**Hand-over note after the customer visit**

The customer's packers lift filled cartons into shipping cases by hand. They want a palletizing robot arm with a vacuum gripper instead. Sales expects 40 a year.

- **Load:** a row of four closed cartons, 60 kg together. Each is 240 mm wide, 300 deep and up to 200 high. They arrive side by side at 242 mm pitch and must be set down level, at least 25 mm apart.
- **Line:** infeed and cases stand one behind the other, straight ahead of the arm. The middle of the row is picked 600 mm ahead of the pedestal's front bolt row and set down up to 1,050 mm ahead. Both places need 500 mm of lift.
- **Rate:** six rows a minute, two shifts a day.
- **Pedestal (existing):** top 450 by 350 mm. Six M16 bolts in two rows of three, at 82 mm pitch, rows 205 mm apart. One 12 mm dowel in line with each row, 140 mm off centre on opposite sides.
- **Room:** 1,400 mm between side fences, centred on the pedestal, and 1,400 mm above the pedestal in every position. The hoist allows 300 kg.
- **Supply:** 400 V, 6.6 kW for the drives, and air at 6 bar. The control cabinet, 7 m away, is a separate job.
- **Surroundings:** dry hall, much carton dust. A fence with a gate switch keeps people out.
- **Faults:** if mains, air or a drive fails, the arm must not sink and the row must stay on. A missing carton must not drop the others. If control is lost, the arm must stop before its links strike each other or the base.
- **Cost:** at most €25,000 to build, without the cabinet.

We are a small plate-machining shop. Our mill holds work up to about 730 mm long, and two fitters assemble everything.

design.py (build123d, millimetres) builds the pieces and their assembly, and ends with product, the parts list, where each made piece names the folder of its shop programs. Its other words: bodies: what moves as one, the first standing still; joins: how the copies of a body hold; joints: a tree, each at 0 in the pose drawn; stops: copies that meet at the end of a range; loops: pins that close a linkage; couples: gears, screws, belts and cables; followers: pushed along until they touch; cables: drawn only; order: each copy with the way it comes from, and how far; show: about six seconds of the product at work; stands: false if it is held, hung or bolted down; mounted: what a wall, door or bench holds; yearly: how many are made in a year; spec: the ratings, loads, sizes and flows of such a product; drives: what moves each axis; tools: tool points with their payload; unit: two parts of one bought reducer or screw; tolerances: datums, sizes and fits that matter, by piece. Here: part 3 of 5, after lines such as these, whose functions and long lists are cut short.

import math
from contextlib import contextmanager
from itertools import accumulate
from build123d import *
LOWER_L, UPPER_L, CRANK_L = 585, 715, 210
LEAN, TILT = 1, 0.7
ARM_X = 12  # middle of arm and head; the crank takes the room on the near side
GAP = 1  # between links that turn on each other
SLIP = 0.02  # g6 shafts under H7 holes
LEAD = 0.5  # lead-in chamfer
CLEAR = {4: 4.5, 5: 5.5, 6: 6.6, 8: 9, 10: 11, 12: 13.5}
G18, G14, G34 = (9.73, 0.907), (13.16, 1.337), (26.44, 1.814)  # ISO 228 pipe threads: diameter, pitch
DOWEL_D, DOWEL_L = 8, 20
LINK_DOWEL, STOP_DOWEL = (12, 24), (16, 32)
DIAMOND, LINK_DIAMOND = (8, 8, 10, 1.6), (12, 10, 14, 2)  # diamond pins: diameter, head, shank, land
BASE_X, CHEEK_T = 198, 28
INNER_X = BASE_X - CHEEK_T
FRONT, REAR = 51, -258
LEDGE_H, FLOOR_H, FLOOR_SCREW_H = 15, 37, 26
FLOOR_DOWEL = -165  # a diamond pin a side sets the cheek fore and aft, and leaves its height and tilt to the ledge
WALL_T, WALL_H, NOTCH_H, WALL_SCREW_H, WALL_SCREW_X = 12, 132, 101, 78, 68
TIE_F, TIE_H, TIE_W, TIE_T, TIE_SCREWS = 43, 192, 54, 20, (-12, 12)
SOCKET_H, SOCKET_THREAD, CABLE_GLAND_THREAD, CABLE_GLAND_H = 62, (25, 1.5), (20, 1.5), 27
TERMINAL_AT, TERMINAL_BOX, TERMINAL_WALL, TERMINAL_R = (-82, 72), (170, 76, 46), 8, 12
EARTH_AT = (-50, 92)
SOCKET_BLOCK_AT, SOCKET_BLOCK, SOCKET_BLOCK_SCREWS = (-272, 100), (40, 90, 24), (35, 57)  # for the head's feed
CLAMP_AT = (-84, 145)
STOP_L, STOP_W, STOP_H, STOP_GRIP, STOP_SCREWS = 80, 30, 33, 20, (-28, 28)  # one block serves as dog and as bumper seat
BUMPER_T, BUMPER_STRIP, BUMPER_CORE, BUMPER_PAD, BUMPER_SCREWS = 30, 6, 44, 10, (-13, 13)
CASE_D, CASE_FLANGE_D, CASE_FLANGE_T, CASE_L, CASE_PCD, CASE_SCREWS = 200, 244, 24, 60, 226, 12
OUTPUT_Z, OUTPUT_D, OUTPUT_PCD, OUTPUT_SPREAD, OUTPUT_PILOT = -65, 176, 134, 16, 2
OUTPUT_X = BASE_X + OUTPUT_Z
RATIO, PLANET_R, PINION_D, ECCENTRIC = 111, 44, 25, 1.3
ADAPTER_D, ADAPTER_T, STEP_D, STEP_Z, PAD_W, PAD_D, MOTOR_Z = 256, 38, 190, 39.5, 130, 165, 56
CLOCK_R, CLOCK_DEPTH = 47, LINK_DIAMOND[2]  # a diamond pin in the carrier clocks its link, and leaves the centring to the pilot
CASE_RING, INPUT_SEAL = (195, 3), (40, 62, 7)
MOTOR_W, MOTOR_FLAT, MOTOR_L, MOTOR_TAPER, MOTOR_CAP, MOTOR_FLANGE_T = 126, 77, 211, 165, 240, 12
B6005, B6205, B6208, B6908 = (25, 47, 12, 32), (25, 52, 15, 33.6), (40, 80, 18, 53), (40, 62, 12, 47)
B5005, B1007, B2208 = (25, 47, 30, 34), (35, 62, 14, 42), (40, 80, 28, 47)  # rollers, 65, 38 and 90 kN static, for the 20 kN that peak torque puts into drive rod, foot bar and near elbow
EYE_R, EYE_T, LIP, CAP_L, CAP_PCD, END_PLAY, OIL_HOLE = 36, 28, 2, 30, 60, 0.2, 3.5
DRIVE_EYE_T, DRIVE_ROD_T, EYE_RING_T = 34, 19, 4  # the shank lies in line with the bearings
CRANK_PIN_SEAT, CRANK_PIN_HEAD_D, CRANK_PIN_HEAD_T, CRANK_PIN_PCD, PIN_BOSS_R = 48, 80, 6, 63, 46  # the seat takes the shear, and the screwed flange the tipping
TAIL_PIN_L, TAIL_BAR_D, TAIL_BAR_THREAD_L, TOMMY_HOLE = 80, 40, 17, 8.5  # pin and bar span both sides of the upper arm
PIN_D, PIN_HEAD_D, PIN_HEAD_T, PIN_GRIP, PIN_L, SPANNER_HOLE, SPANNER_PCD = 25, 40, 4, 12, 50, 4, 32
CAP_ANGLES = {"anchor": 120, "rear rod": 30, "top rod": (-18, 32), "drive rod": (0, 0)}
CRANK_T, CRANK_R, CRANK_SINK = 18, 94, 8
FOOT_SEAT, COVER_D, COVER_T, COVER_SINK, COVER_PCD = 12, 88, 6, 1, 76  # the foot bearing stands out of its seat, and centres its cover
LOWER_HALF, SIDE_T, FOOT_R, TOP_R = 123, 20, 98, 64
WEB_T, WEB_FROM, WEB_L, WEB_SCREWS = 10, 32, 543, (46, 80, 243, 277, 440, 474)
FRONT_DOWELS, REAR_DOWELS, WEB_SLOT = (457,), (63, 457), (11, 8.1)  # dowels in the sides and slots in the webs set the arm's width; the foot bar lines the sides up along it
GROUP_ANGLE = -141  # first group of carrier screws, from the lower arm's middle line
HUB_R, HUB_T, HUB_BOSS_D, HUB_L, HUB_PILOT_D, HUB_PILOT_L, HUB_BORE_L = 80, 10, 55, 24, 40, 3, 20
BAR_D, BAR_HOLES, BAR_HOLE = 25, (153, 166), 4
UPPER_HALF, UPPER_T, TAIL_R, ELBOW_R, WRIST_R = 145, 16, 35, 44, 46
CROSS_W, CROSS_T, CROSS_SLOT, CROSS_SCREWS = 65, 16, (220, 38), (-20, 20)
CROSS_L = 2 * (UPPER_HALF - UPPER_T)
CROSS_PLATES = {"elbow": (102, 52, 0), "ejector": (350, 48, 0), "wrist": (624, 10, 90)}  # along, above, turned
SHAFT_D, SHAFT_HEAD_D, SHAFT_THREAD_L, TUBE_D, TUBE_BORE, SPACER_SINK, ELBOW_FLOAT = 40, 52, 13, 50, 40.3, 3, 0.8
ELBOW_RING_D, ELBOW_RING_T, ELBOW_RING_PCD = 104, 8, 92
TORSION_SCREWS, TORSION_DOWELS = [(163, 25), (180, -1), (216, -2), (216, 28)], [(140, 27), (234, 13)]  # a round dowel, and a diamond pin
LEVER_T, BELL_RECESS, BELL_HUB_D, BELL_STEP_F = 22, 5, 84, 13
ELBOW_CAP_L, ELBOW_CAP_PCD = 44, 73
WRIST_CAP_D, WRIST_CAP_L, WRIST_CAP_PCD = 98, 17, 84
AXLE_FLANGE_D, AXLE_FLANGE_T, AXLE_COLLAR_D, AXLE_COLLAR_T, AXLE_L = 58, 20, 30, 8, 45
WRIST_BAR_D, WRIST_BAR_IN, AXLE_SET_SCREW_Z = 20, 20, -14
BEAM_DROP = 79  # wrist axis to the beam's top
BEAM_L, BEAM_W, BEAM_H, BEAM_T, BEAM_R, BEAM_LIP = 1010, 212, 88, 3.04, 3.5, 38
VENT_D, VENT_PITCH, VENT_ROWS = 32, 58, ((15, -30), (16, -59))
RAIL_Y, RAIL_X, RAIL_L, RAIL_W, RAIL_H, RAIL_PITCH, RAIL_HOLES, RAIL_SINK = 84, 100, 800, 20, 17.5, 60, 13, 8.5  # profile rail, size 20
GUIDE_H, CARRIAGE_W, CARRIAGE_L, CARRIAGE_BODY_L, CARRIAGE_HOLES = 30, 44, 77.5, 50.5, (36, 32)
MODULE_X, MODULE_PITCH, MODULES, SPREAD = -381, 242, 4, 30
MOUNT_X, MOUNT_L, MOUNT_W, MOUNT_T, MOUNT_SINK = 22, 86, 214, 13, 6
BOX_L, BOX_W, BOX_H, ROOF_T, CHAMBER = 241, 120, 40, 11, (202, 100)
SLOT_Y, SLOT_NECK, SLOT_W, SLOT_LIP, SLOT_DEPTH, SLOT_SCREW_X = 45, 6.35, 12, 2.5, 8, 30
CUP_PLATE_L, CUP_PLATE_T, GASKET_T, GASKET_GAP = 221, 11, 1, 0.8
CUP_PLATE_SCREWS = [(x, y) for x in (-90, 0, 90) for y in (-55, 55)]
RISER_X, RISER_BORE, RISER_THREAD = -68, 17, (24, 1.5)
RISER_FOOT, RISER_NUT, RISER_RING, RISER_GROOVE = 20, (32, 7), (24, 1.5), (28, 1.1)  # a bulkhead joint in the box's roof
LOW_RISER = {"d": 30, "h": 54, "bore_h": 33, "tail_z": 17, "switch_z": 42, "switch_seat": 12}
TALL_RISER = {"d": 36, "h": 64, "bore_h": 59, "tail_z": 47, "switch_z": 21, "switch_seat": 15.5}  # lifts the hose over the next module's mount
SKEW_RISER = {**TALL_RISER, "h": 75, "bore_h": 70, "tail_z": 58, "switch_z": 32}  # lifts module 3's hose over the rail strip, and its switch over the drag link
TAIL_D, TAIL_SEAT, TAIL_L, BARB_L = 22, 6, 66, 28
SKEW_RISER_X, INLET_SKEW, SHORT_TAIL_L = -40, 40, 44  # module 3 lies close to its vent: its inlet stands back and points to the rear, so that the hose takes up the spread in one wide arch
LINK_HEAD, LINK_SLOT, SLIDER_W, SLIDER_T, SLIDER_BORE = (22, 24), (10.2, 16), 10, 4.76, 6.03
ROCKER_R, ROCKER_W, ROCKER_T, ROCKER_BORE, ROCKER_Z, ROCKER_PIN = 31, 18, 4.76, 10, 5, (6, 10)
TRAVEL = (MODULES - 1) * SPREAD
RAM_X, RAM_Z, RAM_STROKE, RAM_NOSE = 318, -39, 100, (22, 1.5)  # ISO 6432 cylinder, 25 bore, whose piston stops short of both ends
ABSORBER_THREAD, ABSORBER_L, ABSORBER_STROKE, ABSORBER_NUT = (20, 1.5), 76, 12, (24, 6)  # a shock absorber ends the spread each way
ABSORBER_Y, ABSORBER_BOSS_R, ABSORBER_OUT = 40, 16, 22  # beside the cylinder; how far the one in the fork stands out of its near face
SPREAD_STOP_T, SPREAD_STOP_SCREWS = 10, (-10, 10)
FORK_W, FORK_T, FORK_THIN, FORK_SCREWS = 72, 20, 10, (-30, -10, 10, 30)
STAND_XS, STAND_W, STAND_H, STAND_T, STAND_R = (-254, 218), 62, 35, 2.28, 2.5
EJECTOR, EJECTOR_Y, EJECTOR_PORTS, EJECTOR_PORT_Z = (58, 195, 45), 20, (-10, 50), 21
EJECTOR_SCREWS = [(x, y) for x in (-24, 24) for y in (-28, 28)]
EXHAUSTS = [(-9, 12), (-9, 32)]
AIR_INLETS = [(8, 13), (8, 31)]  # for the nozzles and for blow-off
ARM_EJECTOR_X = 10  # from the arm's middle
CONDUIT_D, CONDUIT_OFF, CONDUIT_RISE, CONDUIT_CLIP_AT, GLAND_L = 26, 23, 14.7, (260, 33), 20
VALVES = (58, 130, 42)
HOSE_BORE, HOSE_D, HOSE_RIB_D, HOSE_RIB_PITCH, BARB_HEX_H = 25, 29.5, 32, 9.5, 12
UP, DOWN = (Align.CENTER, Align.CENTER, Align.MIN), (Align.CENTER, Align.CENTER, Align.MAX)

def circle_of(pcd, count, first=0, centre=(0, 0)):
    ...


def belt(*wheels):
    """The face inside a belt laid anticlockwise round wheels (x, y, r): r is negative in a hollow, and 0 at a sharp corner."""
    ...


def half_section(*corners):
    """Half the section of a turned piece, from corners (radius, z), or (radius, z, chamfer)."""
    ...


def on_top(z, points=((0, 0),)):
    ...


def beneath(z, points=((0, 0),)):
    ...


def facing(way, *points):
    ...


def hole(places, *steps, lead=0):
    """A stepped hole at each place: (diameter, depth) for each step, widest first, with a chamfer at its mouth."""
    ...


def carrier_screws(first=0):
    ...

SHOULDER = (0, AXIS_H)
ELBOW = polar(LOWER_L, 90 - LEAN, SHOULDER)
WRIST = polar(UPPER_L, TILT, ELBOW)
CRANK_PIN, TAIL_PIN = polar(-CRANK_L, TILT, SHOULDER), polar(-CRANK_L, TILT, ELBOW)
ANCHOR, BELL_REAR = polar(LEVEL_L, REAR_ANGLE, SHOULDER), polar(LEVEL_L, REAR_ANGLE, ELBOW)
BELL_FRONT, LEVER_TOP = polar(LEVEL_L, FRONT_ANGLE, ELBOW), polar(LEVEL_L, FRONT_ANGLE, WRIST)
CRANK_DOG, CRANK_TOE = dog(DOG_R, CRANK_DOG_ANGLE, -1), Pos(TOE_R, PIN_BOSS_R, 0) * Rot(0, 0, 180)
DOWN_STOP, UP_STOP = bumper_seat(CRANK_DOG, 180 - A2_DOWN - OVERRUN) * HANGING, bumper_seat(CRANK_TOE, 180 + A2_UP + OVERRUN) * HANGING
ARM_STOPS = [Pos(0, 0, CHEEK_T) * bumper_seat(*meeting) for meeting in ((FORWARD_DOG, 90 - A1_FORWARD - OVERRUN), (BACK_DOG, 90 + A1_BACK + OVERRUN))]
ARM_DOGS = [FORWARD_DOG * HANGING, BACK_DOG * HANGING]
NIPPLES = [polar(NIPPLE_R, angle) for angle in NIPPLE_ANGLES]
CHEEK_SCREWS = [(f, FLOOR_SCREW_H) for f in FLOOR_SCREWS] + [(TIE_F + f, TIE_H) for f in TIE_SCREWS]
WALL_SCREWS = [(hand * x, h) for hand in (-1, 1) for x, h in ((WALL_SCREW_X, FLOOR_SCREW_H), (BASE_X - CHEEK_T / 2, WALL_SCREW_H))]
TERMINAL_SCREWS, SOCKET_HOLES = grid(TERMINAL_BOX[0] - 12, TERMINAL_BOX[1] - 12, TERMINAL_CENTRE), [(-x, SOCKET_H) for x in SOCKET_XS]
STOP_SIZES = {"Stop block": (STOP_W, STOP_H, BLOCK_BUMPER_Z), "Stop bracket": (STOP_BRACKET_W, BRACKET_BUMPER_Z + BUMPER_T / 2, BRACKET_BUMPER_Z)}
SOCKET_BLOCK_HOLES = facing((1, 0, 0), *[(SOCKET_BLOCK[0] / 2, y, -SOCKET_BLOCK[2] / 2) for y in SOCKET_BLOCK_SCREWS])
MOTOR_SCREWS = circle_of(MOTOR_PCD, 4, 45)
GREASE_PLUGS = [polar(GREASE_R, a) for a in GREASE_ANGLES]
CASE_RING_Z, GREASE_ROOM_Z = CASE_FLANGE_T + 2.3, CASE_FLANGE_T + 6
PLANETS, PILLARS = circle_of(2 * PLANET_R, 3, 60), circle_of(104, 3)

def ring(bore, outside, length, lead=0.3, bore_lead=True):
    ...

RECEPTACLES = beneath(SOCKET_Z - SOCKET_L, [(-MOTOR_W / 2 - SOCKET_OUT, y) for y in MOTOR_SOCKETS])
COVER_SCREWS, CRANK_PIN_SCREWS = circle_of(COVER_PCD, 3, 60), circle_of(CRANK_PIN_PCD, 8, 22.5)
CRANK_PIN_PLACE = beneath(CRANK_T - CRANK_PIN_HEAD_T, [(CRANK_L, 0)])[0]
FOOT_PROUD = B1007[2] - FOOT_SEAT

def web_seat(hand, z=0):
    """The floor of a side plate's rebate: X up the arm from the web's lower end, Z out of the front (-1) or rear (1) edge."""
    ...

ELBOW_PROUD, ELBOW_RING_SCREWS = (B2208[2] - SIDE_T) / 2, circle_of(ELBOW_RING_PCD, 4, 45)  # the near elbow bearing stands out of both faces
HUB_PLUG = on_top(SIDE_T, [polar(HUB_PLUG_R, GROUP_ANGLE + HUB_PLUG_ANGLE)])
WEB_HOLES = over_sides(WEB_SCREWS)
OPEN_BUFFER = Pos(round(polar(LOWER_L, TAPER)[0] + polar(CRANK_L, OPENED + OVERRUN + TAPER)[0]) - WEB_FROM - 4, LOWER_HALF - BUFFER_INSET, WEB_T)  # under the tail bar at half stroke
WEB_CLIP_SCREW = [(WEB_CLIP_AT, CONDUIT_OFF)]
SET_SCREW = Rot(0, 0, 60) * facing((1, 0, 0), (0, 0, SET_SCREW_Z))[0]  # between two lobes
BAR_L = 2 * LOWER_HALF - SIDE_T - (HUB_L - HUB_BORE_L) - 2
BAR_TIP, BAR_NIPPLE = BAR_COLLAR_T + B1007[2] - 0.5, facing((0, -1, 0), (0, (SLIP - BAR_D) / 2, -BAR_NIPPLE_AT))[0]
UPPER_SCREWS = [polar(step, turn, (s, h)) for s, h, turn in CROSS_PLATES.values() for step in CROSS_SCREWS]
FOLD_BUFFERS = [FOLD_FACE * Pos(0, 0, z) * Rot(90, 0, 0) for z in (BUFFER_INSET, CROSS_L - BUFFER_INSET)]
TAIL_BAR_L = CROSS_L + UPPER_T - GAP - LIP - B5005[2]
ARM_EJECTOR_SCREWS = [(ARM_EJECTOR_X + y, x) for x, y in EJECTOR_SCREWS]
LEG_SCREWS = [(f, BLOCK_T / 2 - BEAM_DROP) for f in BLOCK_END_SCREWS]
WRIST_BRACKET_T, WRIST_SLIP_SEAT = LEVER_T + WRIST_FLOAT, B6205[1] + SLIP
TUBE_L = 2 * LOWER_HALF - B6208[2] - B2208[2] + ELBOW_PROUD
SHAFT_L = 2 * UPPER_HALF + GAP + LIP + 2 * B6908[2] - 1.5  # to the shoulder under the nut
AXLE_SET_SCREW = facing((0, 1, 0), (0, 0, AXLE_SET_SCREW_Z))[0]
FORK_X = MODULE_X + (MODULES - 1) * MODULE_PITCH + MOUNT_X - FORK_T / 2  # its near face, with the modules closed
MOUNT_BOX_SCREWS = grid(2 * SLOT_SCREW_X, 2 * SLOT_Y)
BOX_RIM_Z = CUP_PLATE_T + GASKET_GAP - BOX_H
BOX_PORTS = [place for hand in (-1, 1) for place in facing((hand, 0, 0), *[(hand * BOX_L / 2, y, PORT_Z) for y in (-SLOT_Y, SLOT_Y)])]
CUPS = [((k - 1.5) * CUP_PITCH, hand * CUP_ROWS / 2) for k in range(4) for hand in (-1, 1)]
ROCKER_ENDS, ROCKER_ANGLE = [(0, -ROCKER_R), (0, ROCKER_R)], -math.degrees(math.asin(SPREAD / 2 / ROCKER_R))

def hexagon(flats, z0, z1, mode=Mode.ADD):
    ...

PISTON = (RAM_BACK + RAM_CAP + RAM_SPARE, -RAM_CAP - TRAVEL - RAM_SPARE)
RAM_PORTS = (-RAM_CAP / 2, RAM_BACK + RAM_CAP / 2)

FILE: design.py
ABSORBER_NOSE, ABSORBER_PISTON = 10, 6


def make_shock_absorber_body():  # its nose, at z = 0, is the stop; its oil ways and return spring are left off
    r, floor = ABSORBER_THREAD[0] / 2, -ABSORBER_NOSE - ABSORBER_PISTON - ABSORBER_STROKE - 0.2
    with BuildPart() as body:
        revolve(half_section((0, 6 - ABSORBER_L), (r, 6 - ABSORBER_L, 1), (r, 0, 1), (3.05, 0), (3.05, -ABSORBER_NOSE), (6, -ABSORBER_NOSE), (6, floor), (0, floor)), Axis.Z)
        hexagon(15, -ABSORBER_L, 6 - ABSORBER_L)
    return body.part


def make_shock_absorber_plunger():  # standing out
    top = -ABSORBER_NOSE - 0.1
    with BuildPart() as plunger:
        revolve(half_section((0, top - ABSORBER_PISTON), (5.95, top - ABSORBER_PISTON), (5.95, top), (3, top), (3, ABSORBER_STROKE, LEAD), (0, ABSORBER_STROKE)), Axis.Z)
    return plunger.part


def make_reed_switch():
    with BuildPart() as switch:
        with Locations((0, -17, 0)):
            Box(8, 8, 22)
        Cylinder(14.5, 8)
        Cylinder(13.25, 22, mode=Mode.SUBTRACT)
        with Locations((0, 15, 0)):  # the clip's mouth
            Box(25.3, 30, 8, mode=Mode.SUBTRACT)
    return switch.part


def make_push_in_fitting():
    with BuildPart() as fitting:
        revolve(half_section((0, -6), (G18[0] / 2, -6, LEAD), (G18[0] / 2, 0), (6.9, 0), (6.9, 18.5, 0.6), (6, 18.5), (6, 21), (0, 21)), Axis.Z)
        hexagon(14, 0, 5)
        hole(on_top(21), (8.2, 18.5), (6, 27))
    return fitting.part


def make_push_in_elbow():
    with BuildPart() as fitting:
        revolve(half_section((0, -6), (G18[0] / 2, -6, LEAD), (G18[0] / 2, 0), (6.5, 0), (6.5, 17), (0, 17)), Axis.Z)
        with Locations(*facing((-1, 0, 0), (0, 0, 10))):
            Cylinder(6.9, 24, align=UP)
        hole(facing((-1, 0, 0), (-24, 0, 10)), (8.2, 18), (6, 24))
        hole(beneath(-6), (6, 17))
    return fitting.part


def ejector_ports():
    w, l, _ = EJECTOR
    return (facing((-1, 0, 0), *[(-w / 2, y, EJECTOR_PORT_Z) for y in EJECTOR_PORTS]), facing((0, -1, 0), *[(x, -l / 2, z) for x, z in EXHAUSTS]),
            [Plane(origin=(x, l / 2, z), x_dir=(1, 0, 0), z_dir=(0, 1, 0)).location for x, z in AIR_INLETS])

def make_ejector():
    w, l, h = EJECTOR
    vacuum, exhausts, inlet = ejector_ports()
    with BuildPart() as ejector:
        Box(w, l, h, align=UP)
        with BuildSketch(Plane.XY.offset(h - 4), Plane.XY.offset(3.5)):  # seams of lid and floor
            Rectangle(w, l)
            Rectangle(w - 1, l - 1, mode=Mode.SUBTRACT)
        extrude(amount=0.5, mode=Mode.SUBTRACT)
        with Locations((0, 0, EJECTOR_PORT_Z + 1)):  # the nozzles, filter and non-return flaps in this room are left off
            Box(w - 28, l - 20, 26, mode=Mode.SUBTRACT)
        hole(vacuum, (G34[0], 14))
        hole(exhausts + inlet, (G18[0], 10))
        hole(beneath(0, EJECTOR_SCREWS), (5, 9))
    return ejector.part


def make_hose_barb():
    with BuildPart() as barb:
        revolve(half_section((0, -12), (G34[0] / 2, -12, 1), (G34[0] / 2, 0), (HOSE_BORE / 2, 0), (HOSE_BORE / 2, BARB_HEX_H + BARB_L, 1.5), (0, BARB_HEX_H + BARB_L)), Axis.Z)
        hexagon(30, 0, BARB_HEX_H)
        hole(beneath(-12), (20, 12 + BARB_HEX_H + BARB_L))
    return barb.part


def make_silencer():
    with BuildPart() as silencer:
        revolve(half_section((0, -7), (G18[0] / 2, -7), (G18[0] / 2, 0), (5.5, 0), (5.5, 20), (6.5, 20), (6.5, 26), (4.5, 27), (4.5, 37, 1), (0, 37)), Axis.Z)
        hexagon(12, 0, 8)
        hole(beneath(-7), (6, 40))
    return silencer.part


VALVE_FRONT_PORTS = [(-19, 26), (0, 28), (19, 18)]  # the cylinder's two ends, and the exhaust
VALVE_REAR_PORTS = [(-21.5, 23), (-21.5, 8), (-7.2, 8), (7.2, 8), (21.5, 8)]  # supply; air and blow-off for the arm's ejector, and for the beam's
VALVE_BUS_SOCKET, VALVE_SENSOR_SOCKETS = (-10, 33.5), [(x, z) for x in (3, 12.5, 22) for z in (23, 34)]  # M12; M8


def make_valve_terminal():
    w, l, h = VALVES
    front = facing((0, -1, 0), *[(x, -l / 2 - 5, z) for x, z in VALVE_FRONT_PORTS])
    rear = facing((0, 1, 0), *[(x, l / 2 + 5, z) for x, z in [*VALVE_REAR_PORTS, VALVE_BUS_SOCKET]])
    inputs = facing((0, 1, 0), *[(x, l / 2 + 5, z) for x, z in VALVE_SENSOR_SOCKETS])
    with BuildPart() as terminal:
        Box(w, l, h, align=UP)
        with Locations((-w / 6, -14, 20), (w / 6, -14, 20)):  # seams between the three valve slices
            Box(0.8, l - 28, h, align=UP, mode=Mode.SUBTRACT)
        with Locations(*front, *rear):
            Cylinder(7, 5, align=DOWN)
        with Locations(*inputs):
            Cylinder(4, 5, align=DOWN)
        hole(front + rear, (8.2, 14))
        hole(inputs, (4.2, 14))
        hole(beneath(0, EJECTOR_SCREWS), (5, 9))
    return terminal.part


SOCKET_CONTACTS = 2 - WALL_T  # where the leads are crimped on


def make_panel_socket():
    r = SOCKET_THREAD[0] / 2
    with BuildPart() as socket:
        revolve(half_section((0, SOCKET_CONTACTS), (9.5, SOCKET_CONTACTS), (9.5, -WALL_T), (r, -WALL_T), (r, 0), (11.5, 0), (11.5, 26), (9.5, 26), (9.5, 12), (0, 12)), Axis.Z)
        hexagon(30, 0, 6)
        with Locations((0, 9.5, 19)):  # key
            Box(2.5, 3, 14)
    return socket.part


PLUG_L = 44


def make_motor_plug():
    with BuildPart() as plug:
        revolve(half_section((0, 0), (11.5, 0), (11.5, -10), (14, -10, 1), (14, 8), (12.5, 8), (12.5, 32), (10, 34), (10, PLUG_L, 1), (6.2, PLUG_L), (6.2, PLUG_L - 10), (0, PLUG_L - 10)), Axis.Z)
    return plug.part


def strap(wheels, width, tab):
    """A clip round cables that lie along Y, with a screw tab on z = 0; wheels: its inside, as for belt()."""
    lay = Plane.XZ.location
    extrude(belt(*[(x, z, r + 1.5) for x, z, r in wheels]).moved(lay), width / 2, both=True)
    with Locations((tab / 2, 0, 0)):
        Box(abs(tab) + 12, width, 3, align=UP)
    extrude(belt(*wheels).moved(lay), width, both=True, mode=Mode.SUBTRACT)
    hole(on_top(3), (CLEAR[5], 3))


POWER_D, SIGNAL_D, POWER_OFF, SIGNAL_OFF, CLAMP_RISE = 12, 8, 17, 28, 7.7


def make_cable_clip():
    with BuildPart() as clip:
        strap([(POWER_OFF, CLAMP_RISE, POWER_D / 2 + 0.2), (SIGNAL_OFF, CLAMP_RISE, POWER_D / 2 + 0.2)], 10, POWER_OFF - 6)
    return clip.part


def make_conduit_clip():
    x, r = -CONDUIT_OFF, CONDUIT_D / 2 + 0.2
    with BuildPart() as clip:
        strap([(x - 0.1, CONDUIT_RISE, r), (x + 0.1, CONDUIT_RISE, r)], 14, x + 6)
    return clip.part


def make_conduit_gland():
    r, bore = SOCKET_THREAD[0] / 2, CONDUIT_D / 2 + 0.2
    with BuildPart() as gland:
        hexagon(34, 0, 7)
        revolve(half_section((0, -10), (r, -10, 1), (r, 0), (16.5, 0), (16.5, GLAND_L, 1), (0, GLAND_L)), Axis.Z)
        hole(on_top(GLAND_L), (2 * bore, GLAND_L - 6), (19, GLAND_L + 10))
    return gland.part


def make_cable_gland(cable):  # body, seal and dome nut as one, drawn shut on its cable
    r, bore = CABLE_GLAND_THREAD[0] / 2, cable / 2 + 0.1
    with BuildPart() as gland:
        revolve(half_section((0, -8), (r, -8, 0.7), (r, 0), (10.6, 0), (10.6, 7.5), (12, 7.5), (12, CABLE_GLAND_H, 4), (0, CABLE_GLAND_H)), Axis.Z)
        hexagon(25, 0, 6.5)
        hexagon(25, 7.5, 17)
        hole(beneath(-8), (13.8, 14.5), (2 * bore, CABLE_GLAND_H + 8))
    return gland.part


LUG_T, LUG_BARREL, TOOTHED_T = 0.8, facing((1, 0, 0), (18, 0, 2))[0], 0.7


def make_toothed_washer():  # drawn flat
    with BuildPart() as washer:
        with BuildSketch():
            Circle(5.5)
            Circle(3.2, mode=Mode.SUBTRACT)
            with PolarLocations(5.5, 8):
                Rectangle(2.4, 1.8, mode=Mode.SUBTRACT)
        extrude(amount=TOOTHED_T)
    return washer.part


def make_earth_lug():
    with BuildPart() as lug:
        with BuildSketch():
            Circle(6)
            Rectangle(11, 3.4, align=(Align.MIN, Align.CENTER))
            Circle(3.2, mode=Mode.SUBTRACT)
        extrude(amount=LUG_T)
        with Locations(LUG_BARREL):
            Cylinder(2, 8, align=DOWN)
        hole([LUG_BARREL], (2.4, 7))
    return lug.part


def make_grommet(d):
    r = d / 2
    with BuildPart() as grommet:
        revolve(half_section((r - 2.5, -BEAM_T - 2), (r, -BEAM_T - 2), (r + 1, -BEAM_T), (r, -BEAM_T), (r, 0), (r + 3, 0), (r + 3, 2), (r - 2.5, 2)), Axis.Z)
    return grommet.part


def make_hose_clamp():
    r = HOSE_D / 2
    with BuildPart() as clamp:
        Cylinder(r + 0.8, 10)
        with Locations((r + 4, 0, 0)):  # worm housing and screw
            Box(8, 15, 11)
            Cylinder(3.2, 26, rotation=(90, 0, 0))
        Cylinder(r, 12, mode=Mode.SUBTRACT)
    return clamp.part


def make_hose_cuff():
    return ring(HOSE_BORE, HOSE_D, BARB_L + 8)


def spiral_hose(points, first, last, end_d=HOSE_D, end_l=BARB_L):
    """A ribbed hose through points, straight and smooth at both ends; its helix is drawn as rings."""
    points, first, last = [Vector(p) for p in points], Vector(first).normalized(), Vector(last).normalized()
    start, end = points[0] + first * end_l, points[-1] - last * end_l
    through = [start, *points[1:-1], end]
    path = Edge.make_spline(through, [first, last], parameters=[0, *accumulate((b - a).length for a, b in zip(through, through[1:]))], scale=False)
    count = 2 * round(path.length / HOSE_RIB_PITCH)
    stations = [(points[0], first), *[(path @ (k / count), path % (k / count)) for k in range(count + 1)], (points[-1], last)]
    sizes = [end_d, *[HOSE_D + HOSE_RIB_D - end_d if k % 2 else end_d for k in range(count + 1)], end_d]
    across, planes = Vector(0, 0, 1), []
    for centre, way in stations:
        across = (across - way * across.dot(way)).normalized()
        planes.append(Plane(origin=centre, x_dir=across, z_dir=way))
    skin = [Wire.make_circle(d / 2, plane) for plane, d in zip(planes, sizes)]
    bore = [Wire.make_circle(HOSE_BORE / 2, plane) for plane in planes[:1] + planes[1:-3:4] + planes[-2:]]
    walls = [Face.make_surface_from_curves(a.edge(), b.edge()) for rings in (skin, bore) for a, b in zip(rings, rings[1:])]
    return Solid(Shell(walls + [Face(skin[k], [bore[k]]) for k in (0, -1)])).fix()


BOX_Z = -BEAM_H - GUIDE_H - MOUNT_T
HOSE_START_X, HOSE_START_Z = STAND_XS[0] - EJECTOR[0] / 2 - BARB_HEX_H, STAND_H + EJECTOR_PORT_Z
HOSE_END_X = RISER_X - TAIL_SEAT - TAIL_L + BARB_L  # from a module's middle
HOSE_3_VENT, HOSE_4_VENT = (-3 * VENT_PITCH, VENT_ROWS[0][1]), (-1.5 * VENT_PITCH, VENT_ROWS[1][1])
# Each hose is one length that flexes all along: its ribbed piece rides with the head here, and the rest is among the cables
HOSE_WAYS = {  # points, and the way at each end; the last two pass through vents of the beam
    1: ([(HOSE_START_X, EJECTOR_Y + EJECTOR_PORTS[0], HOSE_START_Z), (-391, 17, 76), (-448, 35, 88), (-510, 47, 69), (-563, 41, 30), (-594, 20, -25), (-597, 6, -68), (-567, 0, -103),
         (MODULE_X + HOSE_END_X, 0, BOX_Z + LOW_RISER["tail_z"])], (-1, 0, 0), (1, 0, 0)),
    2: ([(HOSE_START_X, EJECTOR_Y + EJECTOR_PORTS[1], HOSE_START_Z), (-396, 50, 52), (-480, 12, 58), (-560, -1, 55), (-606, 18, 33), (-612, 48, 3), (-588, 65, -28), (-547, 67, -54),
         (-487, 53, -73), (-401, 41, -84)], (-1, 0, 0), (1, -0.1, -0.12)),
    3: ([(HOSE_3_VENT[0], -98, HOSE_3_VENT[1]), (-163, -143, -27), (-107, -163, -27), (-22, -144, -25), (63, -129, -13), (114, -119, 15), (131, -102, 48), (122, -73, 81), (95, -36, 100), (72, 18, 108)],
        (0, -1, 0), (-0.25, 1, 0), VENT_D, 12),
    4: ([(HOSE_4_VENT[0], -98, HOSE_4_VENT[1]), (-80, -137, -60), (-36, -163, -60), (42, -155, -53), (105, -150, -28), (132, -149, 15), (126, -134, 64), (88, -95, 99), (53, -47, 104), (29, 15, 108)],
        (0, -1, 0), (-0.25, 1, 0), VENT_D, 12)}


def make_hose(module):
    return spiral_hose(*HOSE_WAYS[module])


# ======================================================================== assembly: where each copy lies, on which body, in which order
PLACES, BODIES, JOINS, ORDER = {}, {"base": []}, [], []
OPEN_GROUPS = [ORDER]
NEAR, FAR = (-1, 0, 0), (1, 0, 0)


def side(x, at=(0, 0), turn=0):
    """A plate's place: its origin at (forward, up) on the plane x, its Z toward the near side."""
    return Plane(origin=(x, 0, 0), x_dir=(0, -1, 0), z_dir=NEAR).location * Pos(*at, 0) * Rot(0, 0, turn)


def far_side(x, at=(0, 0), turn=0):
    return side(x, at, turn) * Rot(180, 0, 0)


def lift(z):
    return Pos(0, 0, z)


def point(place, *local):
    return [round(v, 3) for v in (place * Pos(*(local or (0, 0, 0)))).position]


def heading(place, sign=1):
    return [round(sign * v, 5) for v in Plane(place).z_dir]


def copy_of(piece, body, place):
    PLACES.setdefault(piece, []).append(place)
    name = f"{piece}-{len(PLACES[piece])}"
    BODIES.setdefault(body, []).append(name)
    return name


def step(names, way=None, travel=0, **how):
    OPEN_GROUPS[-1].append({"put": list(names), **({"from": list(way), "travel": travel} if way else {}), **how})


def put(piece, body, places, way=1, travel=0, **how):
    """Puts copies in; way is a direction, or 1 or -1 for each place's own Z."""
    places = places if isinstance(places, list) else [places]
    names, by_way = [copy_of(piece, body, place) for place in places], {}
    for name, place in zip(names, places):
        by_way.setdefault(tuple(heading(place, way)) if isinstance(way, int) else way, []).append(name)
    for direction, together in by_way.items():
        step(together, direction if travel else None, travel, **how)
    return names if len(names) > 1 else names[0]


@contextmanager
def aside(name, way=None, travel=0, **how):
    """Builds a group on the bench, then puts it in."""
    steps = []
    OPEN_GROUPS.append(steps)
    yield
    OPEN_GROUPS.pop()
    OPEN_GROUPS[-1].append({"group": name, "steps": steps})
    step(["@" + name], way, travel, **how)


def screw_name(size, length):
    """Small screws, and the M10x25 with their short grip, stretch too little to stay tight on a shaking arm, and the long ones each hold a shaft alone."""
    return f"Screw M{size}x{length}" + (", thread lock" if size <= 6 or (size, length) == (10, 25) or length >= 80 else "")


def screws(size, length, body, base, places, sink=0):
    return put(screw_name(size, length), body, [base * place * lift(-sink) for place in places], 1, length + sink + 2)


def put_bearing(number, place, inner_body, outer_body, housing, travel=60):
    """housing: what the outer ring is pressed into, if it doesn't slide in its seat."""
    rings = copy_of(f"Bearing {number} inner ring", inner_body, place), copy_of(f"Bearing {number} outer ring", outer_body, place)
    step(rings, heading(place), travel)
    if housing:
        JOINS.append([rings[1], housing, "press"])


def close_cap(piece, body, place, length, pcd, screw, angle=0):
    put(piece, body, place, 1, 25)
    put(screw, body, [place * p for p in on_top(length, circle_of(pcd, 2, angle))], 1, 55)


def rod_pin(eye, body, **how):
    """eye: the inner face of the eye that turns on this pin, Z toward its cap."""
    put("Rod pin", body, eye * lift(-GAP - PIN_GRIP), -1, 0 if how else PIN_L + 12, **how)


def eye_bearings(eye, pin_body, eye_body, housing):
    """Pressed in on the bench."""
    for k in range(2):
        put_bearing(6005, eye * lift(LIP + k * B6005[2]), pin_body, eye_body, housing, 40)


def pivot_washer(eye, body, way):
    put("Pivot washer", body, eye * lift(-GAP), way, 42)


def close_pivot(eye, pin_body, eye_body, eye_t=EYE_T):
    put("Lock nut KMK5", pin_body, eye * lift(eye_t - LIP), 1, 15)
    close_cap("Pivot cap", eye_body, eye * lift(eye_t), CAP_L, CAP_PCD, "Countersunk screw M4x40, thread lock")


def dowels(size, body, places, holder, way=1):
    """Presses dowels into a holder; each place is a dowel's middle."""
    d, length = size
    for place in places:
        JOINS.append([put(f"Dowel {d}x{length}", body, place * lift(-length / 2), way, length), holder, "press"])


def diamond_pin(piece, size, body, mouth, holder):
    """Presses a pin down to the floor of the hole under mouth, with its lands along Y."""
    JOINS.append([put(piece, body, mouth * beneath(size[1])[0], -1, 25), holder, "press"])


def stop(body, place, piece="Stop block"):
    """A dog on a link, or a bumper on a cheek"""
    w, _, bumper_z = STOP_SIZES[piece]
    with aside(f"{piece.lower()} {len(PLACES.get(piece, [])) + 1}", heading(place), 25):
        dowels(STOP_DOWEL, body, [place * Pos(0, w / 2, 0)], put(piece, body, place), -1)
        if body == "base":
            seat = place * Pos(0, 0, bumper_z) * Rot(90, 0, 0)
            with aside(f"bumper {len(PLACES.get('Bumper core', [])) + 1}", heading(seat), 10):
                layers = [put(layer, body, seat * lift(z), 1, 10) for layer, z in zip(("Bumper strip", "Bumper core", "Bumper strip", "Bumper pad"), accumulate((0, BUMPER_STRIP, BUMPER_CORE, BUMPER_STRIP)))]
                JOINS.extend([lower, upper, "glue"] for lower, upper in zip(layers, layers[1:]))  # with toughened epoxy
            screws(5, w, body, place, facing((0, 1, 0), *[(x, w, bumper_z) for x in BUMPER_SCREWS]), 5.5)
    put(screw_name(12, 40 if body == "lower arm" else 35), body, [place * Pos(x, w / 2, STOP_GRIP) for x in STOP_SCREWS], 1, 80)  # longer in aluminium


def buffer(body, place):
    step([copy_of("Buffer stud", body, place), copy_of("Buffer", body, place)], heading(place), 20)


def reducer(seat, output, body, rotor):
    """seat: the cheek's outer face, Z outward; output: the same, turned with the carrier. Liquid sealant goes on the carrier's face."""
    parts = [copy_of("Reducer case", "base", seat), copy_of("Reducer carrier", body, output), copy_of("Reducer lip seal", "base", seat * lift(-CASE_L + 1))]
    parts += [copy_of("Reducer main bearing", body, output * lift(z)) for z in (-48, 2)]
    parts += [copy_of("Reducer cycloid disc", body, output * Pos(x, 0, z)) for x, z in ((ECCENTRIC, -31), (-ECCENTRIC, -14))]
    parts += [copy_of("Reducer crankshaft", body, output * place) for place in on_top(0, PLANETS)]
    step(parts, heading(seat), 80)
    diamond_pin("Diamond pin", LINK_DIAMOND, body, output * beneath(OUTPUT_Z, [(CLOCK_R, 0)])[0], parts[1])
    with aside(f"adapter of the {rotor}", heading(seat), 40):
        adapter = put("Motor adapter", "base", seat)
        JOINS.append([put("Input seal", "base", seat * beneath(ADAPTER_T + INPUT_SEAL[2])[0], -1, 25), adapter, "press"])  # its lip faces the grease
        put("Case O-ring", "base", seat * lift((CASE_FLANGE_T + CASE_RING_Z) / 2), -1, 30)
        put("Grease plug", "base", [seat * place for place in on_top(STEP_Z - 0.5, GREASE_PLUGS)], 1, 12)  # with thread sealant
    screws(10, 65, "base", seat, on_top(ADAPTER_T, circle_of(CASE_PCD, CASE_SCREWS)))


def motor(seat, rotor, down):
    """down: the way along the motor's Y that points to the floor."""
    face = seat * lift(MOTOR_Z)
    with aside(f"motor of the {rotor}", heading(seat), 140):
        step([copy_of("Servo motor housing", "base", face), copy_of("Servo motor stator", "base", face), copy_of("Servo motor rotor", rotor, face),
              copy_of("Servo motor brake", "base", face * lift(164)), copy_of("Servo motor encoder", "base", face * lift(210))])
        put("Motor key", rotor, face, (0, 0, -down), 12)
        put("Reducer input gear", rotor, seat, -1, 55)
        screws(8, 80, rotor, seat, beneath(OUTPUT_Z + 3), 8)
    screws(8, 25, "base", face, on_top(MOTOR_FLANGE_T, MOTOR_SCREWS))
    plugs = [face * place for place in RECEPTACLES[::down]]
    put("Motor plug", "base", plugs, path=[[12 * v for v in heading(plugs[0])], [0, 60, 0]])
    return plugs


def ejector(place, body, inlet):
    vacuum, exhausts, air = ([place * port for port in ports] for ports in ejector_ports())
    put("Vacuum ejector", body, place)
    barbs = put("Hose barb", body, vacuum, 1, 16)
    put("Silencer", body, exhausts, 1, 10)
    put(inlet, body, air, 1, 10)
    return barbs, vacuum, air


def shock_absorber(body, plunger, nose, behind, pressed=0):
    """nose: its stop face, Z toward the blow; behind: how far back from there its lock nut bears."""
    step([copy_of("Shock absorber body", body, nose), copy_of("Shock absorber plunger", plunger, nose * lift(-pressed))], heading(nose, -1), behind + ABSORBER_STROKE + 5)
    put("Shock absorber nut", body, nose * beneath(-behind)[0], 1, ABSORBER_L - behind + 5)


def hose_clamp(body, barb, z, worm):
    """Slips a clamp over a barb, ready for its hose; worm: the side on which its screw lies."""
    return put("Hose clamp", body, Plane(origin=point(barb, 0, 0, z), x_dir=worm, z_dir=heading(barb)).location, 1, 30)


def clamp_hose(hose, barb, clamp):
    JOINS.extend([[hose, barb, "press"], [clamp, hose, "clamp"]])


# ---- base and far drive
NEAR_CHEEK, FAR_CHEEK = side(-INNER_X), side(BASE_X)
NEAR_SEAT, FAR_SEAT = side(-BASE_X, SHOULDER), far_side(BASE_X, SHOULDER)
put("Floor plate", "base", Location())
for hand in (-1, 1):
    diamond_pin("Diamond pin 8", DIAMOND, "base", Plane(origin=(hand * INNER_X, -FLOOR_DOWEL, FLOOR_SCREW_H), x_dir=(0, 0, 1), z_dir=(hand, 0, 0)).location, "Floor plate-1")
with aside("far cheek", FAR, 40):
    put("Far cheek", "base", FAR_CHEEK)
    for place in ARM_STOPS:
        stop("base", FAR_CHEEK * place)
put("Cross tie", "base", Pos(0, -TIE_F, TIE_H), (0, -1, 0), 120)
screws(8, 35, "base", FAR_CHEEK, beneath(0, CHEEK_SCREWS), 9)
reducer(FAR_SEAT * Rot(0, 0, 180), far_side(BASE_X, SHOULDER, 90 - LEAN + GROUP_ANGLE), "lower arm", "A1 rotor")

# ---- lower arm
LOWER_FAR, LOWER_NEAR = side(ARM_X + LOWER_HALF, SHOULDER, 90 - LEAN), side(ARM_X - LOWER_HALF + SIDE_T, SHOULDER, 90 - LEAN)
HUB = LOWER_FAR * lift(SIDE_T) * Rot(0, 0, GROUP_ANGLE)
WEB_DOWELS = [web_seat(hand, SIDE_T / 2) * Pos(s, 0, 0) for hand, dowelled in ((-1, FRONT_DOWELS), (1, REAR_DOWELS)) for s in dowelled]
BAR, ELBOW_RING = LOWER_NEAR * lift(SIDE_T), LOWER_NEAR * beneath(0, [(LOWER_L, 0)])[0]
CRANK_X = CRANK_T - OUTPUT_PILOT - OUTPUT_X
CRANK = side(CRANK_X, SHOULDER, 180 + TILT)
COVER = CRANK * beneath(COVER_SINK)[0]
with aside("far side of the lower arm", NEAR, 60):
    dowels((DOWEL_D, DOWEL_L), "lower arm", [LOWER_FAR * place for place in WEB_DOWELS], put("Lower arm far side", "lower arm", LOWER_FAR))
    put_bearing(6208, LOWER_FAR * beneath(B6208[2], [(LOWER_L, 0)])[0], "upper arm", "lower arm", "Lower arm far side-1", 30)
    put("Grease plug", "lower arm", LOWER_FAR * HUB_PLUG[0], 1, 12)
    for place in ARM_DOGS:
        stop("lower arm", LOWER_FAR * place)
put("Output hub", "lower arm", HUB, 1, 20)
screws(10, 45, "lower arm", HUB, on_top(HUB_T, carrier_screws()))
for piece, place in zip(("Grease relief valve", "Grease nipple"), on_top(HUB_T, NIPPLES)):
    put(piece, "lower arm", HUB * place, 1, 10)
with aside("near side of the lower arm", NEAR, 60):
    dowels((DOWEL_D, DOWEL_L), "lower arm", [LOWER_NEAR * place for place in WEB_DOWELS], put("Lower arm near side", "lower arm", LOWER_NEAR))
    put("Elbow ring", "lower arm", ELBOW_RING, 1, 10)
    screws(4, 16, "lower arm", ELBOW_RING, on_top(ELBOW_RING_T, ELBOW_RING_SCREWS))
    JOINS.append([put("Foot bar", "lower arm", BAR, NEAR, BAR_L + 5), "Lower arm near side-1", "press"])
    JOINS.append([put("Bearing NU1007 inner ring", "lower arm", COVER * lift(-FOOT_SEAT), NEAR, 20), "Foot bar-1", "press"])  # shrunk on; the rollers stay in the outer ring
    put("Grease nipple", "lower arm", BAR * BAR_NIPPLE, 1, 10)
put("Set screw M6x12, thread lock", "lower arm", HUB * SET_SCREW * lift((BAR_D - SLIP) / 2 + 12), 1, 130)
WEBS = [LOWER_FAR * web_seat(hand, LOWER_HALF) for hand in (-1, 1)]
WEB_CLIP = WEBS[1] * beneath(0, WEB_CLIP_SCREW)[0] * Rot(0, 0, -90)
put("Lower arm web", "lower arm", WEBS[0], 1, 30)
with aside("rear web", heading(WEBS[1]), 60):
    put("Lower arm rear web", "lower arm", WEBS[1])
    put("Conduit clip", "lower arm", WEB_CLIP, 1, 10)
    screws(5, 12, "lower arm", WEB_CLIP, on_top(3))
for web in WEBS:  # their screws get their torque once the foot bearing has centred the near side
    screws(6, 16, "lower arm", web, on_top(WEB_T, WEB_HOLES), 6)
buffer("lower arm", WEBS[1] * OPEN_BUFFER)

# ---- near drive
DRIVE_ROD = far_side(CRANK_X + GAP, CRANK_PIN, 90 - LEAN)
DRIVE_EYES = [DRIVE_ROD * Pos(s, 0, 0) * Rot(0, 0, angle) for s, angle in zip((0, LOWER_L), CAP_ANGLES["drive rod"])]
ANCHOR_EYE = side(-INNER_X, ANCHOR, CAP_ANGLES["anchor"])
with aside("near drive", NEAR, 120):
    put("Near cheek", "base", NEAR_CHEEK)
    eye_bearings(ANCHOR_EYE, "rear rod", "base", "Near cheek-1")
    stop("base", NEAR_CHEEK * DOWN_STOP)
    stop("base", NEAR_CHEEK * UP_STOP, "Stop bracket")
    reducer(NEAR_SEAT, side(-BASE_X, SHOULDER, 180 + TILT), "crank", "A2 rotor")
    with aside("crank and pin", FAR, 30):
        put("Crank", "crank", CRANK)
        JOINS.append([put("Crank pin", "crank", CRANK * CRANK_PIN_PLACE, -1, 70), "Crank-1", "press"])
        put("Countersunk screw M6x16, thread lock", "crank", [CRANK * CRANK_PIN_PLACE * place for place in beneath(-CRANK_PIN_HEAD_T, CRANK_PIN_SCREWS)], 1, 20)
        JOINS.append([put("Bearing NU1007 outer ring", "crank", COVER * lift(-FOOT_SEAT), 1, 20), "Crank-1", "press"])
        cover = put("Bearing cover", "crank", COVER, 1, 10)
        put("Countersunk screw M4x12, thread lock", "crank", [COVER * place for place in on_top(COVER_T, COVER_SCREWS)], 1, 15)
        JOINS.append([put("Foot seal", "crank", COVER * lift(FOOT_PROUD), 1, 10), cover, "press"])  # its lip faces the dust
        stop("crank", CRANK * lift(CRANK_T) * CRANK_DOG)
    screws(10, 25, "crank", CRANK, beneath(0, carrier_screws()), CRANK_SINK)
screws(8, 35, "base", NEAR_CHEEK, on_top(CHEEK_T, CHEEK_SCREWS), 9)
FRONT_WALL = Plane(origin=(0, WALL_T - FRONT, 0), x_dir=(1, 0, 0), z_dir=(0, -1, 0)).location
REAR_WALL = Plane(origin=(0, -REAR - WALL_T, 0), x_dir=(-1, 0, 0), z_dir=(0, 1, 0)).location
put("Front plate", "base", FRONT_WALL, 1, 40)
CABLE_GLANDS = [REAR_WALL * place for place in beneath(0, SOCKET_HOLES)]
with aside("rear plate", heading(REAR_WALL), 40):
    put("Rear plate", "base", REAR_WALL)
    put("Power cable gland", "base", CABLE_GLANDS[::2], 1, 12)
    put("Encoder cable gland", "base", CABLE_GLANDS[1::2], 1, 12)
for wall in (FRONT_WALL, REAR_WALL):
    screws(8, 20, "base", wall, on_top(WALL_T, WALL_SCREWS), 8)
EARTH = REAR_WALL * Pos(-EARTH_AT[0], EARTH_AT[1], WALL_T + TOOTHED_T)
put("Toothed lock washer M6", "base", EARTH * lift(-TOOTHED_T), 1, 10)
put("Earth lug", "base", EARTH, 1, 10)
screws(6, 12, "base", EARTH, on_top(LUG_T))
TERMINAL = REAR_WALL * lift(WALL_T + GASKET_GAP)
SOCKETS = [TERMINAL * place for place in on_top(TERMINAL_BOX[2], SOCKET_HOLES)]
put("Terminal gasket", "base", TERMINAL * lift(-(GASKET_GAP + GASKET_T) / 2), 1, 20)
with aside("terminal box", heading(TERMINAL), 20):
    put("Terminal box", "base", TERMINAL)
    put("Power socket", "base", SOCKETS[::2], 1, 25)
    put("Encoder socket", "base", SOCKETS[1::2], 1, 25)
screws(4, 50, "base", TERMINAL, on_top(TERMINAL_BOX[2], TERMINAL_SCREWS), 4.5)
HEAD_SOCKET = Pos(BASE_X + SOCKET_BLOCK[0] / 2, -SOCKET_BLOCK_AT[0], SOCKET_BLOCK_AT[1] - SOCKET_BLOCK[2] / 2) * Rot(180, 0, 0)
put("Socket block", "base", HEAD_SOCKET, FAR, 20)
screws(4, 50, "base", HEAD_SOCKET, SOCKET_BLOCK_HOLES)
put("Head socket", "base", HEAD_SOCKET, 1, 25)
GLAND = HEAD_SOCKET * beneath(-SOCKET_BLOCK[2])[0]
put("Conduit gland", "base", GLAND, 1, 15)
FAR_PLUGS, NEAR_PLUGS = motor(FAR_SEAT, "A1 rotor", 1), motor(NEAR_SEAT, "A2 rotor", -1)
for clip in (side(-BASE_X, CLAMP_AT), far_side(BASE_X, CLAMP_AT)):
    put("Cable clip", "base", clip, 1, 20)
    screws(5, 10, "base", clip, on_top(3))

# ---- upper arm and elbow
UPPER_NEAR, UPPER_FAR = side(ARM_X - UPPER_HALF + UPPER_T, ELBOW, TILT), side(ARM_X + UPPER_HALF, ELBOW, TILT)
UPPER_ARM = Pos(ARM_X, -ELBOW[0], ELBOW[1]) * Rot(-TILT, 0, 0)  # x across, -y along
CROSS = {name: UPPER_ARM * Pos(0, -s, h) * Rot(turn, 0, 0) for name, (s, h, turn) in CROSS_PLATES.items()}


def both_sides(half, at):
    """Places at a distance from the arm's middle, Z outward."""
    return [side(ARM_X - half, at), far_side(ARM_X + half, at)]


TUBE = side(ARM_X + LOWER_HALF - B6208[2], ELBOW)
put("Elbow tube", "upper arm", TUBE, NEAR, TUBE_L + 35)
put_bearing("BS2-2208", TUBE * lift(TUBE_L), "upper arm", "lower arm", "Lower arm near side-1", 35)  # drawn in with a threaded bar and a plate that bears on both rings

with aside("upper arm", (0, 0, 1), 200):
    put("Upper arm far side", "upper arm", UPPER_FAR)
    put("Conduit clip", "upper arm", UPPER_FAR * Pos(*CONDUIT_CLIP_AT, UPPER_T) * Rot(0, 0, -90), 1, 10)
    screws(5, 10, "upper arm", UPPER_FAR, on_top(UPPER_T + 3, [CONDUIT_CLIP_AT]))
    with aside("torsion beam", NEAR, 20):
        beam = UPPER_FAR * lift(UPPER_T)
        holder, ((s0, h0), (s1, h1)) = put("Torsion beam", "upper arm", beam), TORSION_DOWELS
        for end in (Rot(180, 0, 0), lift(CROSS_L)):  # the diamond pin's lands lie square to the line between the two
            dowels(LINK_DOWEL, "upper arm", [beam * Pos(s0, h0) * end], holder)
            diamond_pin("Diamond pin", LINK_DIAMOND, "upper arm", beam * Pos(s1, h1) * Rot(0, 0, math.degrees(math.atan2(h1 - h0, s1 - s0))) * end, holder)
        for place in FOLD_BUFFERS:
            buffer("upper arm", beam * place)
    screws(10, 25, "upper arm", UPPER_FAR, beneath(0, TORSION_SCREWS), 10)
    put("Cross plate", "upper arm", [CROSS["elbow"], CROSS["wrist"]], NEAR, 10)
    with aside("arm ejector", NEAR, 10):
        ARM_BARBS, ARM_PORTS, ARM_INLETS = ejector(CROSS["ejector"] * Plane(origin=(ARM_EJECTOR_X, 0, -CROSS_T / 2), x_dir=(0, 1, 0), z_dir=(0, 0, -1)).location, "upper arm", "Push-in elbow")
        for barb, port in zip(ARM_BARBS, ARM_PORTS):
            clamp = hose_clamp("upper arm", port, BARB_HEX_H + 10, (0, 0, -1))
            clamp_hose(put("Hose cuff", "upper arm", port * lift(BARB_HEX_H), 1, 35), barb, clamp)
        put("Ejector plate", "upper arm", CROSS["ejector"], 1, 10)
        screws(5, 12, "upper arm", CROSS["ejector"], on_top(CROSS_T / 2, ARM_EJECTOR_SCREWS), 11)
    screws(6, 20, "upper arm", UPPER_FAR, beneath(0, UPPER_SCREWS), 6.5)
    near_axle, far_axle = side(ARM_X - CROSS_L / 2, WRIST), far_side(ARM_X + CROSS_L / 2, WRIST, 180)
    put("Wrist axle", "upper arm", far_axle, NEAR, AXLE_L + 5)
    put("Wrist bar", "upper arm", side(ARM_X, WRIST), NEAR, WRIST_BAR_IN + 5)
    put("Wrist axle", "upper arm", near_axle, NEAR, WRIST_BAR_IN + 5)
    with aside("near side of the upper arm", NEAR, AXLE_L + 5):
        put("Upper arm near side", "upper arm", UPPER_NEAR)
        JOINS.append([put("Elbow spacer", "upper arm", TUBE * lift(TUBE_L + B2208[2]), FAR, 10), "Upper arm near side-1", "press"])
    screws(10, 25, "upper arm", UPPER_NEAR, on_top(UPPER_T, TORSION_SCREWS), 10)
    screws(6, 20, "upper arm", UPPER_NEAR, on_top(UPPER_T, UPPER_SCREWS), 6.5)
    put("Set screw M6x12, thread lock", "upper arm", [axle * AXLE_SET_SCREW * lift(WRIST_BAR_D / 2 + 12) for axle in (near_axle, far_axle)], 1, 25)
put("Elbow shaft", "upper arm", UPPER_FAR, FAR, SHAFT_L + SHAFT_THREAD_L + 5)
LEVER_X = ARM_X - UPPER_HALF - GAP
BELL, LEVER, BRACKET = side(LEVER_X, ELBOW), *both_sides(UPPER_HALF + GAP, WRIST)
BRACKET = BRACKET * Rot(0, 0, 180)
TOP_ROD = side(LEVER_X - LEVER_T - GAP, BELL_FRONT, TILT)
REAR_ROD = side(LEVER_X - LEVER_T + BELL_RECESS - GAP, ANCHOR, 90 - LEAN)
TOP_EYES = [TOP_ROD * Pos(s, 0, 0) * Rot(0, 0, angle) for s, angle in zip((0, UPPER_L), CAP_ANGLES["top rod"])]
REAR_EYE = REAR_ROD * Pos(LOWER_L, 0, 0) * Rot(0, 0, CAP_ANGLES["rear rod"])
put("Bell washer", "upper arm", BELL * lift(-GAP), 1, 45)
with aside("bell crank", NEAR, 45):
    put("Bell crank", "bell crank", BELL)
    for k in range(2):
        put_bearing(6908, BELL * lift(LIP + k * B6908[2]), "upper arm", "bell crank", "Bell crank-1", 45)
put("Lock nut KMK7", "upper arm", BELL * lift(LIP + 2 * B6908[2]), 1, 20)
close_cap("Elbow cap", "bell crank", BELL * lift(EYE_T), ELBOW_CAP_L - 4.5, ELBOW_CAP_PCD, "Screw M4x50, thread lock")

# ---- wrist and rods
HEAD_TOP = Pos(ARM_X, -WRIST[0], WRIST[1] - BEAM_DROP)
for piece, place, t in (("Wrist lever", LEVER, LEVER_T), ("Wrist bracket", BRACKET, WRIST_BRACKET_T)):
    pivot_washer(place, "upper arm", 1)
    with aside(piece.lower(), heading(place), 35):
        housing = put(piece, "head", place)
        put_bearing(6205, place * lift(LIP), "upper arm", "head", housing if place is LEVER else None, 35)
    put("Lock nut KMK5", "upper arm", place * lift(LIP + B6205[2]), 1, 15)
    close_cap("Wrist cap", "head", place * lift(t), WRIST_CAP_L, WRIST_CAP_PCD, "Countersunk screw M4x25, thread lock", 90)
put("Head block", "head", HEAD_TOP, (0, 0, -1), 40)
for place, t in ((LEVER, LEVER_T), (BRACKET, WRIST_BRACKET_T)):
    screws(8, 30, "head", place, on_top(t, LEG_SCREWS), 8.5)
with aside("drive rod", FAR, 50):
    put("Drive rod", "drive rod", DRIVE_ROD)
    for eye, body in zip(DRIVE_EYES, ("crank", "upper arm")):
        put_bearing("NNF5005", eye * lift(LIP), body, "drive rod", "Drive rod-1", 40)
    close_cap("Eye ring", "drive rod", DRIVE_EYES[1] * lift(DRIVE_EYE_T), EYE_RING_T, CAP_PCD, "Countersunk screw M4x12, thread lock")
    pivot_washer(DRIVE_EYES[1], "upper arm", -1)
close_pivot(DRIVE_EYES[0], "crank", "drive rod", DRIVE_EYE_T)
put("Tail pin", "upper arm", DRIVE_EYES[1] * lift(-GAP - PIN_GRIP), NEAR, TAIL_PIN_L + 10)
put("Tail bar", "upper arm", DRIVE_EYES[1] * lift(LIP + B5005[2]), FAR, TAIL_BAR_L + 5)
screws(10, 90, "upper arm", DRIVE_EYES[1], beneath(-GAP - UPPER_T), 10)
pivot_washer(ANCHOR_EYE, "rear rod", -1)
with aside("rear rod", (0, 1, 0), 150):
    eye_bearings(REAR_EYE, "bell crank", "rear rod", put("Rear rod", "rear rod", REAR_ROD))
    pivot_washer(REAR_EYE, "bell crank", -1)
rod_pin(ANCHOR_EYE, "rear rod", path=[[125, 0, 0], [0, 150, 0]])
rod_pin(REAR_EYE, "bell crank")
close_pivot(ANCHOR_EYE, "rear rod", "base")
close_pivot(REAR_EYE, "bell crank", "rear rod")
TOP_PIVOTS = list(zip(TOP_EYES, ("bell crank", "head")))
for eye, body in TOP_PIVOTS:
    rod_pin(eye, body)
    pivot_washer(eye, body, 1)
with aside("top rod", NEAR, 45):
    put("Top rod", "top rod", TOP_ROD)
    for eye, body in TOP_PIVOTS:
        eye_bearings(eye, body, "top rod", "Top rod-1")
for eye, body in TOP_PIVOTS:
    close_pivot(eye, body, "top rod")

# ---- head
MODULE_BODIES = ["head", "module 2", "module 3", "module 4"]
BOXES = [HEAD_TOP * Pos(MODULE_X + k * MODULE_PITCH, 0, BOX_Z) for k in range(MODULES)]
MOUNTS = [box * Pos(MOUNT_X, 0, 0) for box in BOXES]
GUIDES = [HEAD_TOP * Pos(0, y, -BEAM_H) * Rot(180, 0, 0) for y in (-RAIL_Y, RAIL_Y)]
RAM = HEAD_TOP * Plane(origin=(RAM_X, 0, RAM_Z), x_dir=(0, 1, 0), z_dir=FAR).location
FORK = RAM * lift(FORK_X - RAM_X)
CLOSING_ABSORBER, OPENING_ABSORBER = FORK * Pos(ABSORBER_Y, 0, 0), FORK * Pos(-ABSORBER_Y, 0, ABSORBER_OUT)
SPREAD_STOP = OPENING_ABSORBER * lift(TRAVEL + SPREAD_STOP_T) * Rot(0, 180, 0)
RAM_ELBOWS = [RAM * Plane(origin=(0, 15, z), x_dir=(1, 0, 0), z_dir=(0, 1, 0)).location for z in RAM_PORTS]
REEDS = [RAM * lift(z) * Rot(0, 0, 90) for z in (sum(PISTON) / 2 + TRAVEL, sum(PISTON) / 2)]
STANDS = [HEAD_TOP * Pos(x, 0, 0) for x in STAND_XS]
VALVE_TERMINAL = STANDS[1] * Pos(0, EJECTOR_Y, STAND_H)
RISERS = [LOW_RISER, TALL_RISER, SKEW_RISER, TALL_RISER]
RISER_FEET = [box * (Pos(SKEW_RISER_X, 0, 0) * Rot(0, 0, -INLET_SKEW) if riser is SKEW_RISER else Pos(RISER_X, 0, 0)) for box, riser in zip(BOXES, RISERS)]
TAILS = [foot * facing(NEAR, (-TAIL_SEAT, 0, riser["tail_z"]))[0] for foot, riser in zip(RISER_FEET, RISERS)]
SWITCHES = [foot * facing(NEAR, (-riser["switch_seat"], 0, riser["switch_z"]))[0] for foot, riser in zip(RISER_FEET, RISERS)]
INLETS = []
ROCKERS = {k: MOUNTS[k] * lift(MOUNT_T + ROCKER_Z) * Rot(0, 0, ROCKER_ANGLE) for k in (1, 2)}
SLIDERS = {f"slider {k + 1} {end}": (k, k - hand, rocker * Pos(0, hand * ROCKER_R, -(ROCKER_Z + SLIDER_T) / 2) * Rot(0, 0, -ROCKER_ANGLE))
           for k, rocker in ROCKERS.items() for end, hand in (("near", 1), ("far", -1))}  # the rocker's module, the link's, and the place


def suction_module(k):
    body, box, mount, foot, skew = MODULE_BODIES[k], BOXES[k], MOUNTS[k], RISER_FEET[k], RISERS[k] is SKEW_RISER
    tail_l = SHORT_TAIL_L if skew else TAIL_L
    put("Skew inlet vacuum box" if skew else "Vacuum box", body, box)
    screws(5, 8, body, box, BOX_PORTS, 5.5)
    put("Riser O-ring", body, foot * lift(-RISER_GROOVE[1] / 2), 1, 10)
    with aside(f"inlet {k + 1}", (0, 0, 1), RISER_FOOT + 5):
        riser = put("Skew inlet riser" if skew else "Tall inlet riser" if k else "Inlet riser", body, foot)
        tail = put("Short hose tail" if skew else "Hose tail", body, TAILS[k], 1, 15)
        JOINS.append([tail, riser, "weld"])  # TIG, all round
    put("Riser nut", body, foot * beneath(-ROOF_T)[0], 1, 15)  # tightened with the tail held in a jig
    put("Box gasket", body, box * lift(BOX_RIM_Z - (GASKET_GAP + GASKET_T) / 2), -1, 20)
    put("Cup plate", body, box * lift(-BOX_H), -1, 20)
    screws(4, 16, body, box, beneath(-BOX_H, CUP_PLATE_SCREWS), 4)
    cups = [box * place for place in on_top(-BOX_H, CUPS)]
    put("Suction cup stem", body, cups, -1, 12)
    put("Suction cup", body, cups, -1, 12)
    step([copy_of("Vacuum switch", body, SWITCHES[k]), copy_of("Vacuum switch dial", body, SWITCHES[k])], heading(SWITCHES[k]), 12)
    clamp = hose_clamp(body, TAILS[k], tail_l - 8, Plane(foot).y_dir * (-1 if k else 1))
    if k:
        clamp_hose(put("Hose cuff", body, TAILS[k] * lift(tail_l - BARB_L), 1, 35), tail, clamp)
    put("Slot nut", body, [mount * place for place in on_top(-SLOT_LIP, MOUNT_BOX_SCREWS)], FAR, BOX_L)
    with aside(f"mount {k + 1}", (0, 0, 1), 70):
        put("Module mount", body, mount)
        if k == MODULES - 1:
            put("Push fork", body, FORK, (0, 0, 1), 10)
            screws(5, 20, body, mount, beneath(0, [(0, y) for y in FORK_SCREWS]), MOUNT_SINK)
    screws(5, 20, body, mount, on_top(MOUNT_T, MOUNT_BOX_SCREWS))
    if k == MODULES - 1:
        shock_absorber(body, "opening plunger", OPENING_ABSORBER, ABSORBER_OUT)
    return tail, clamp
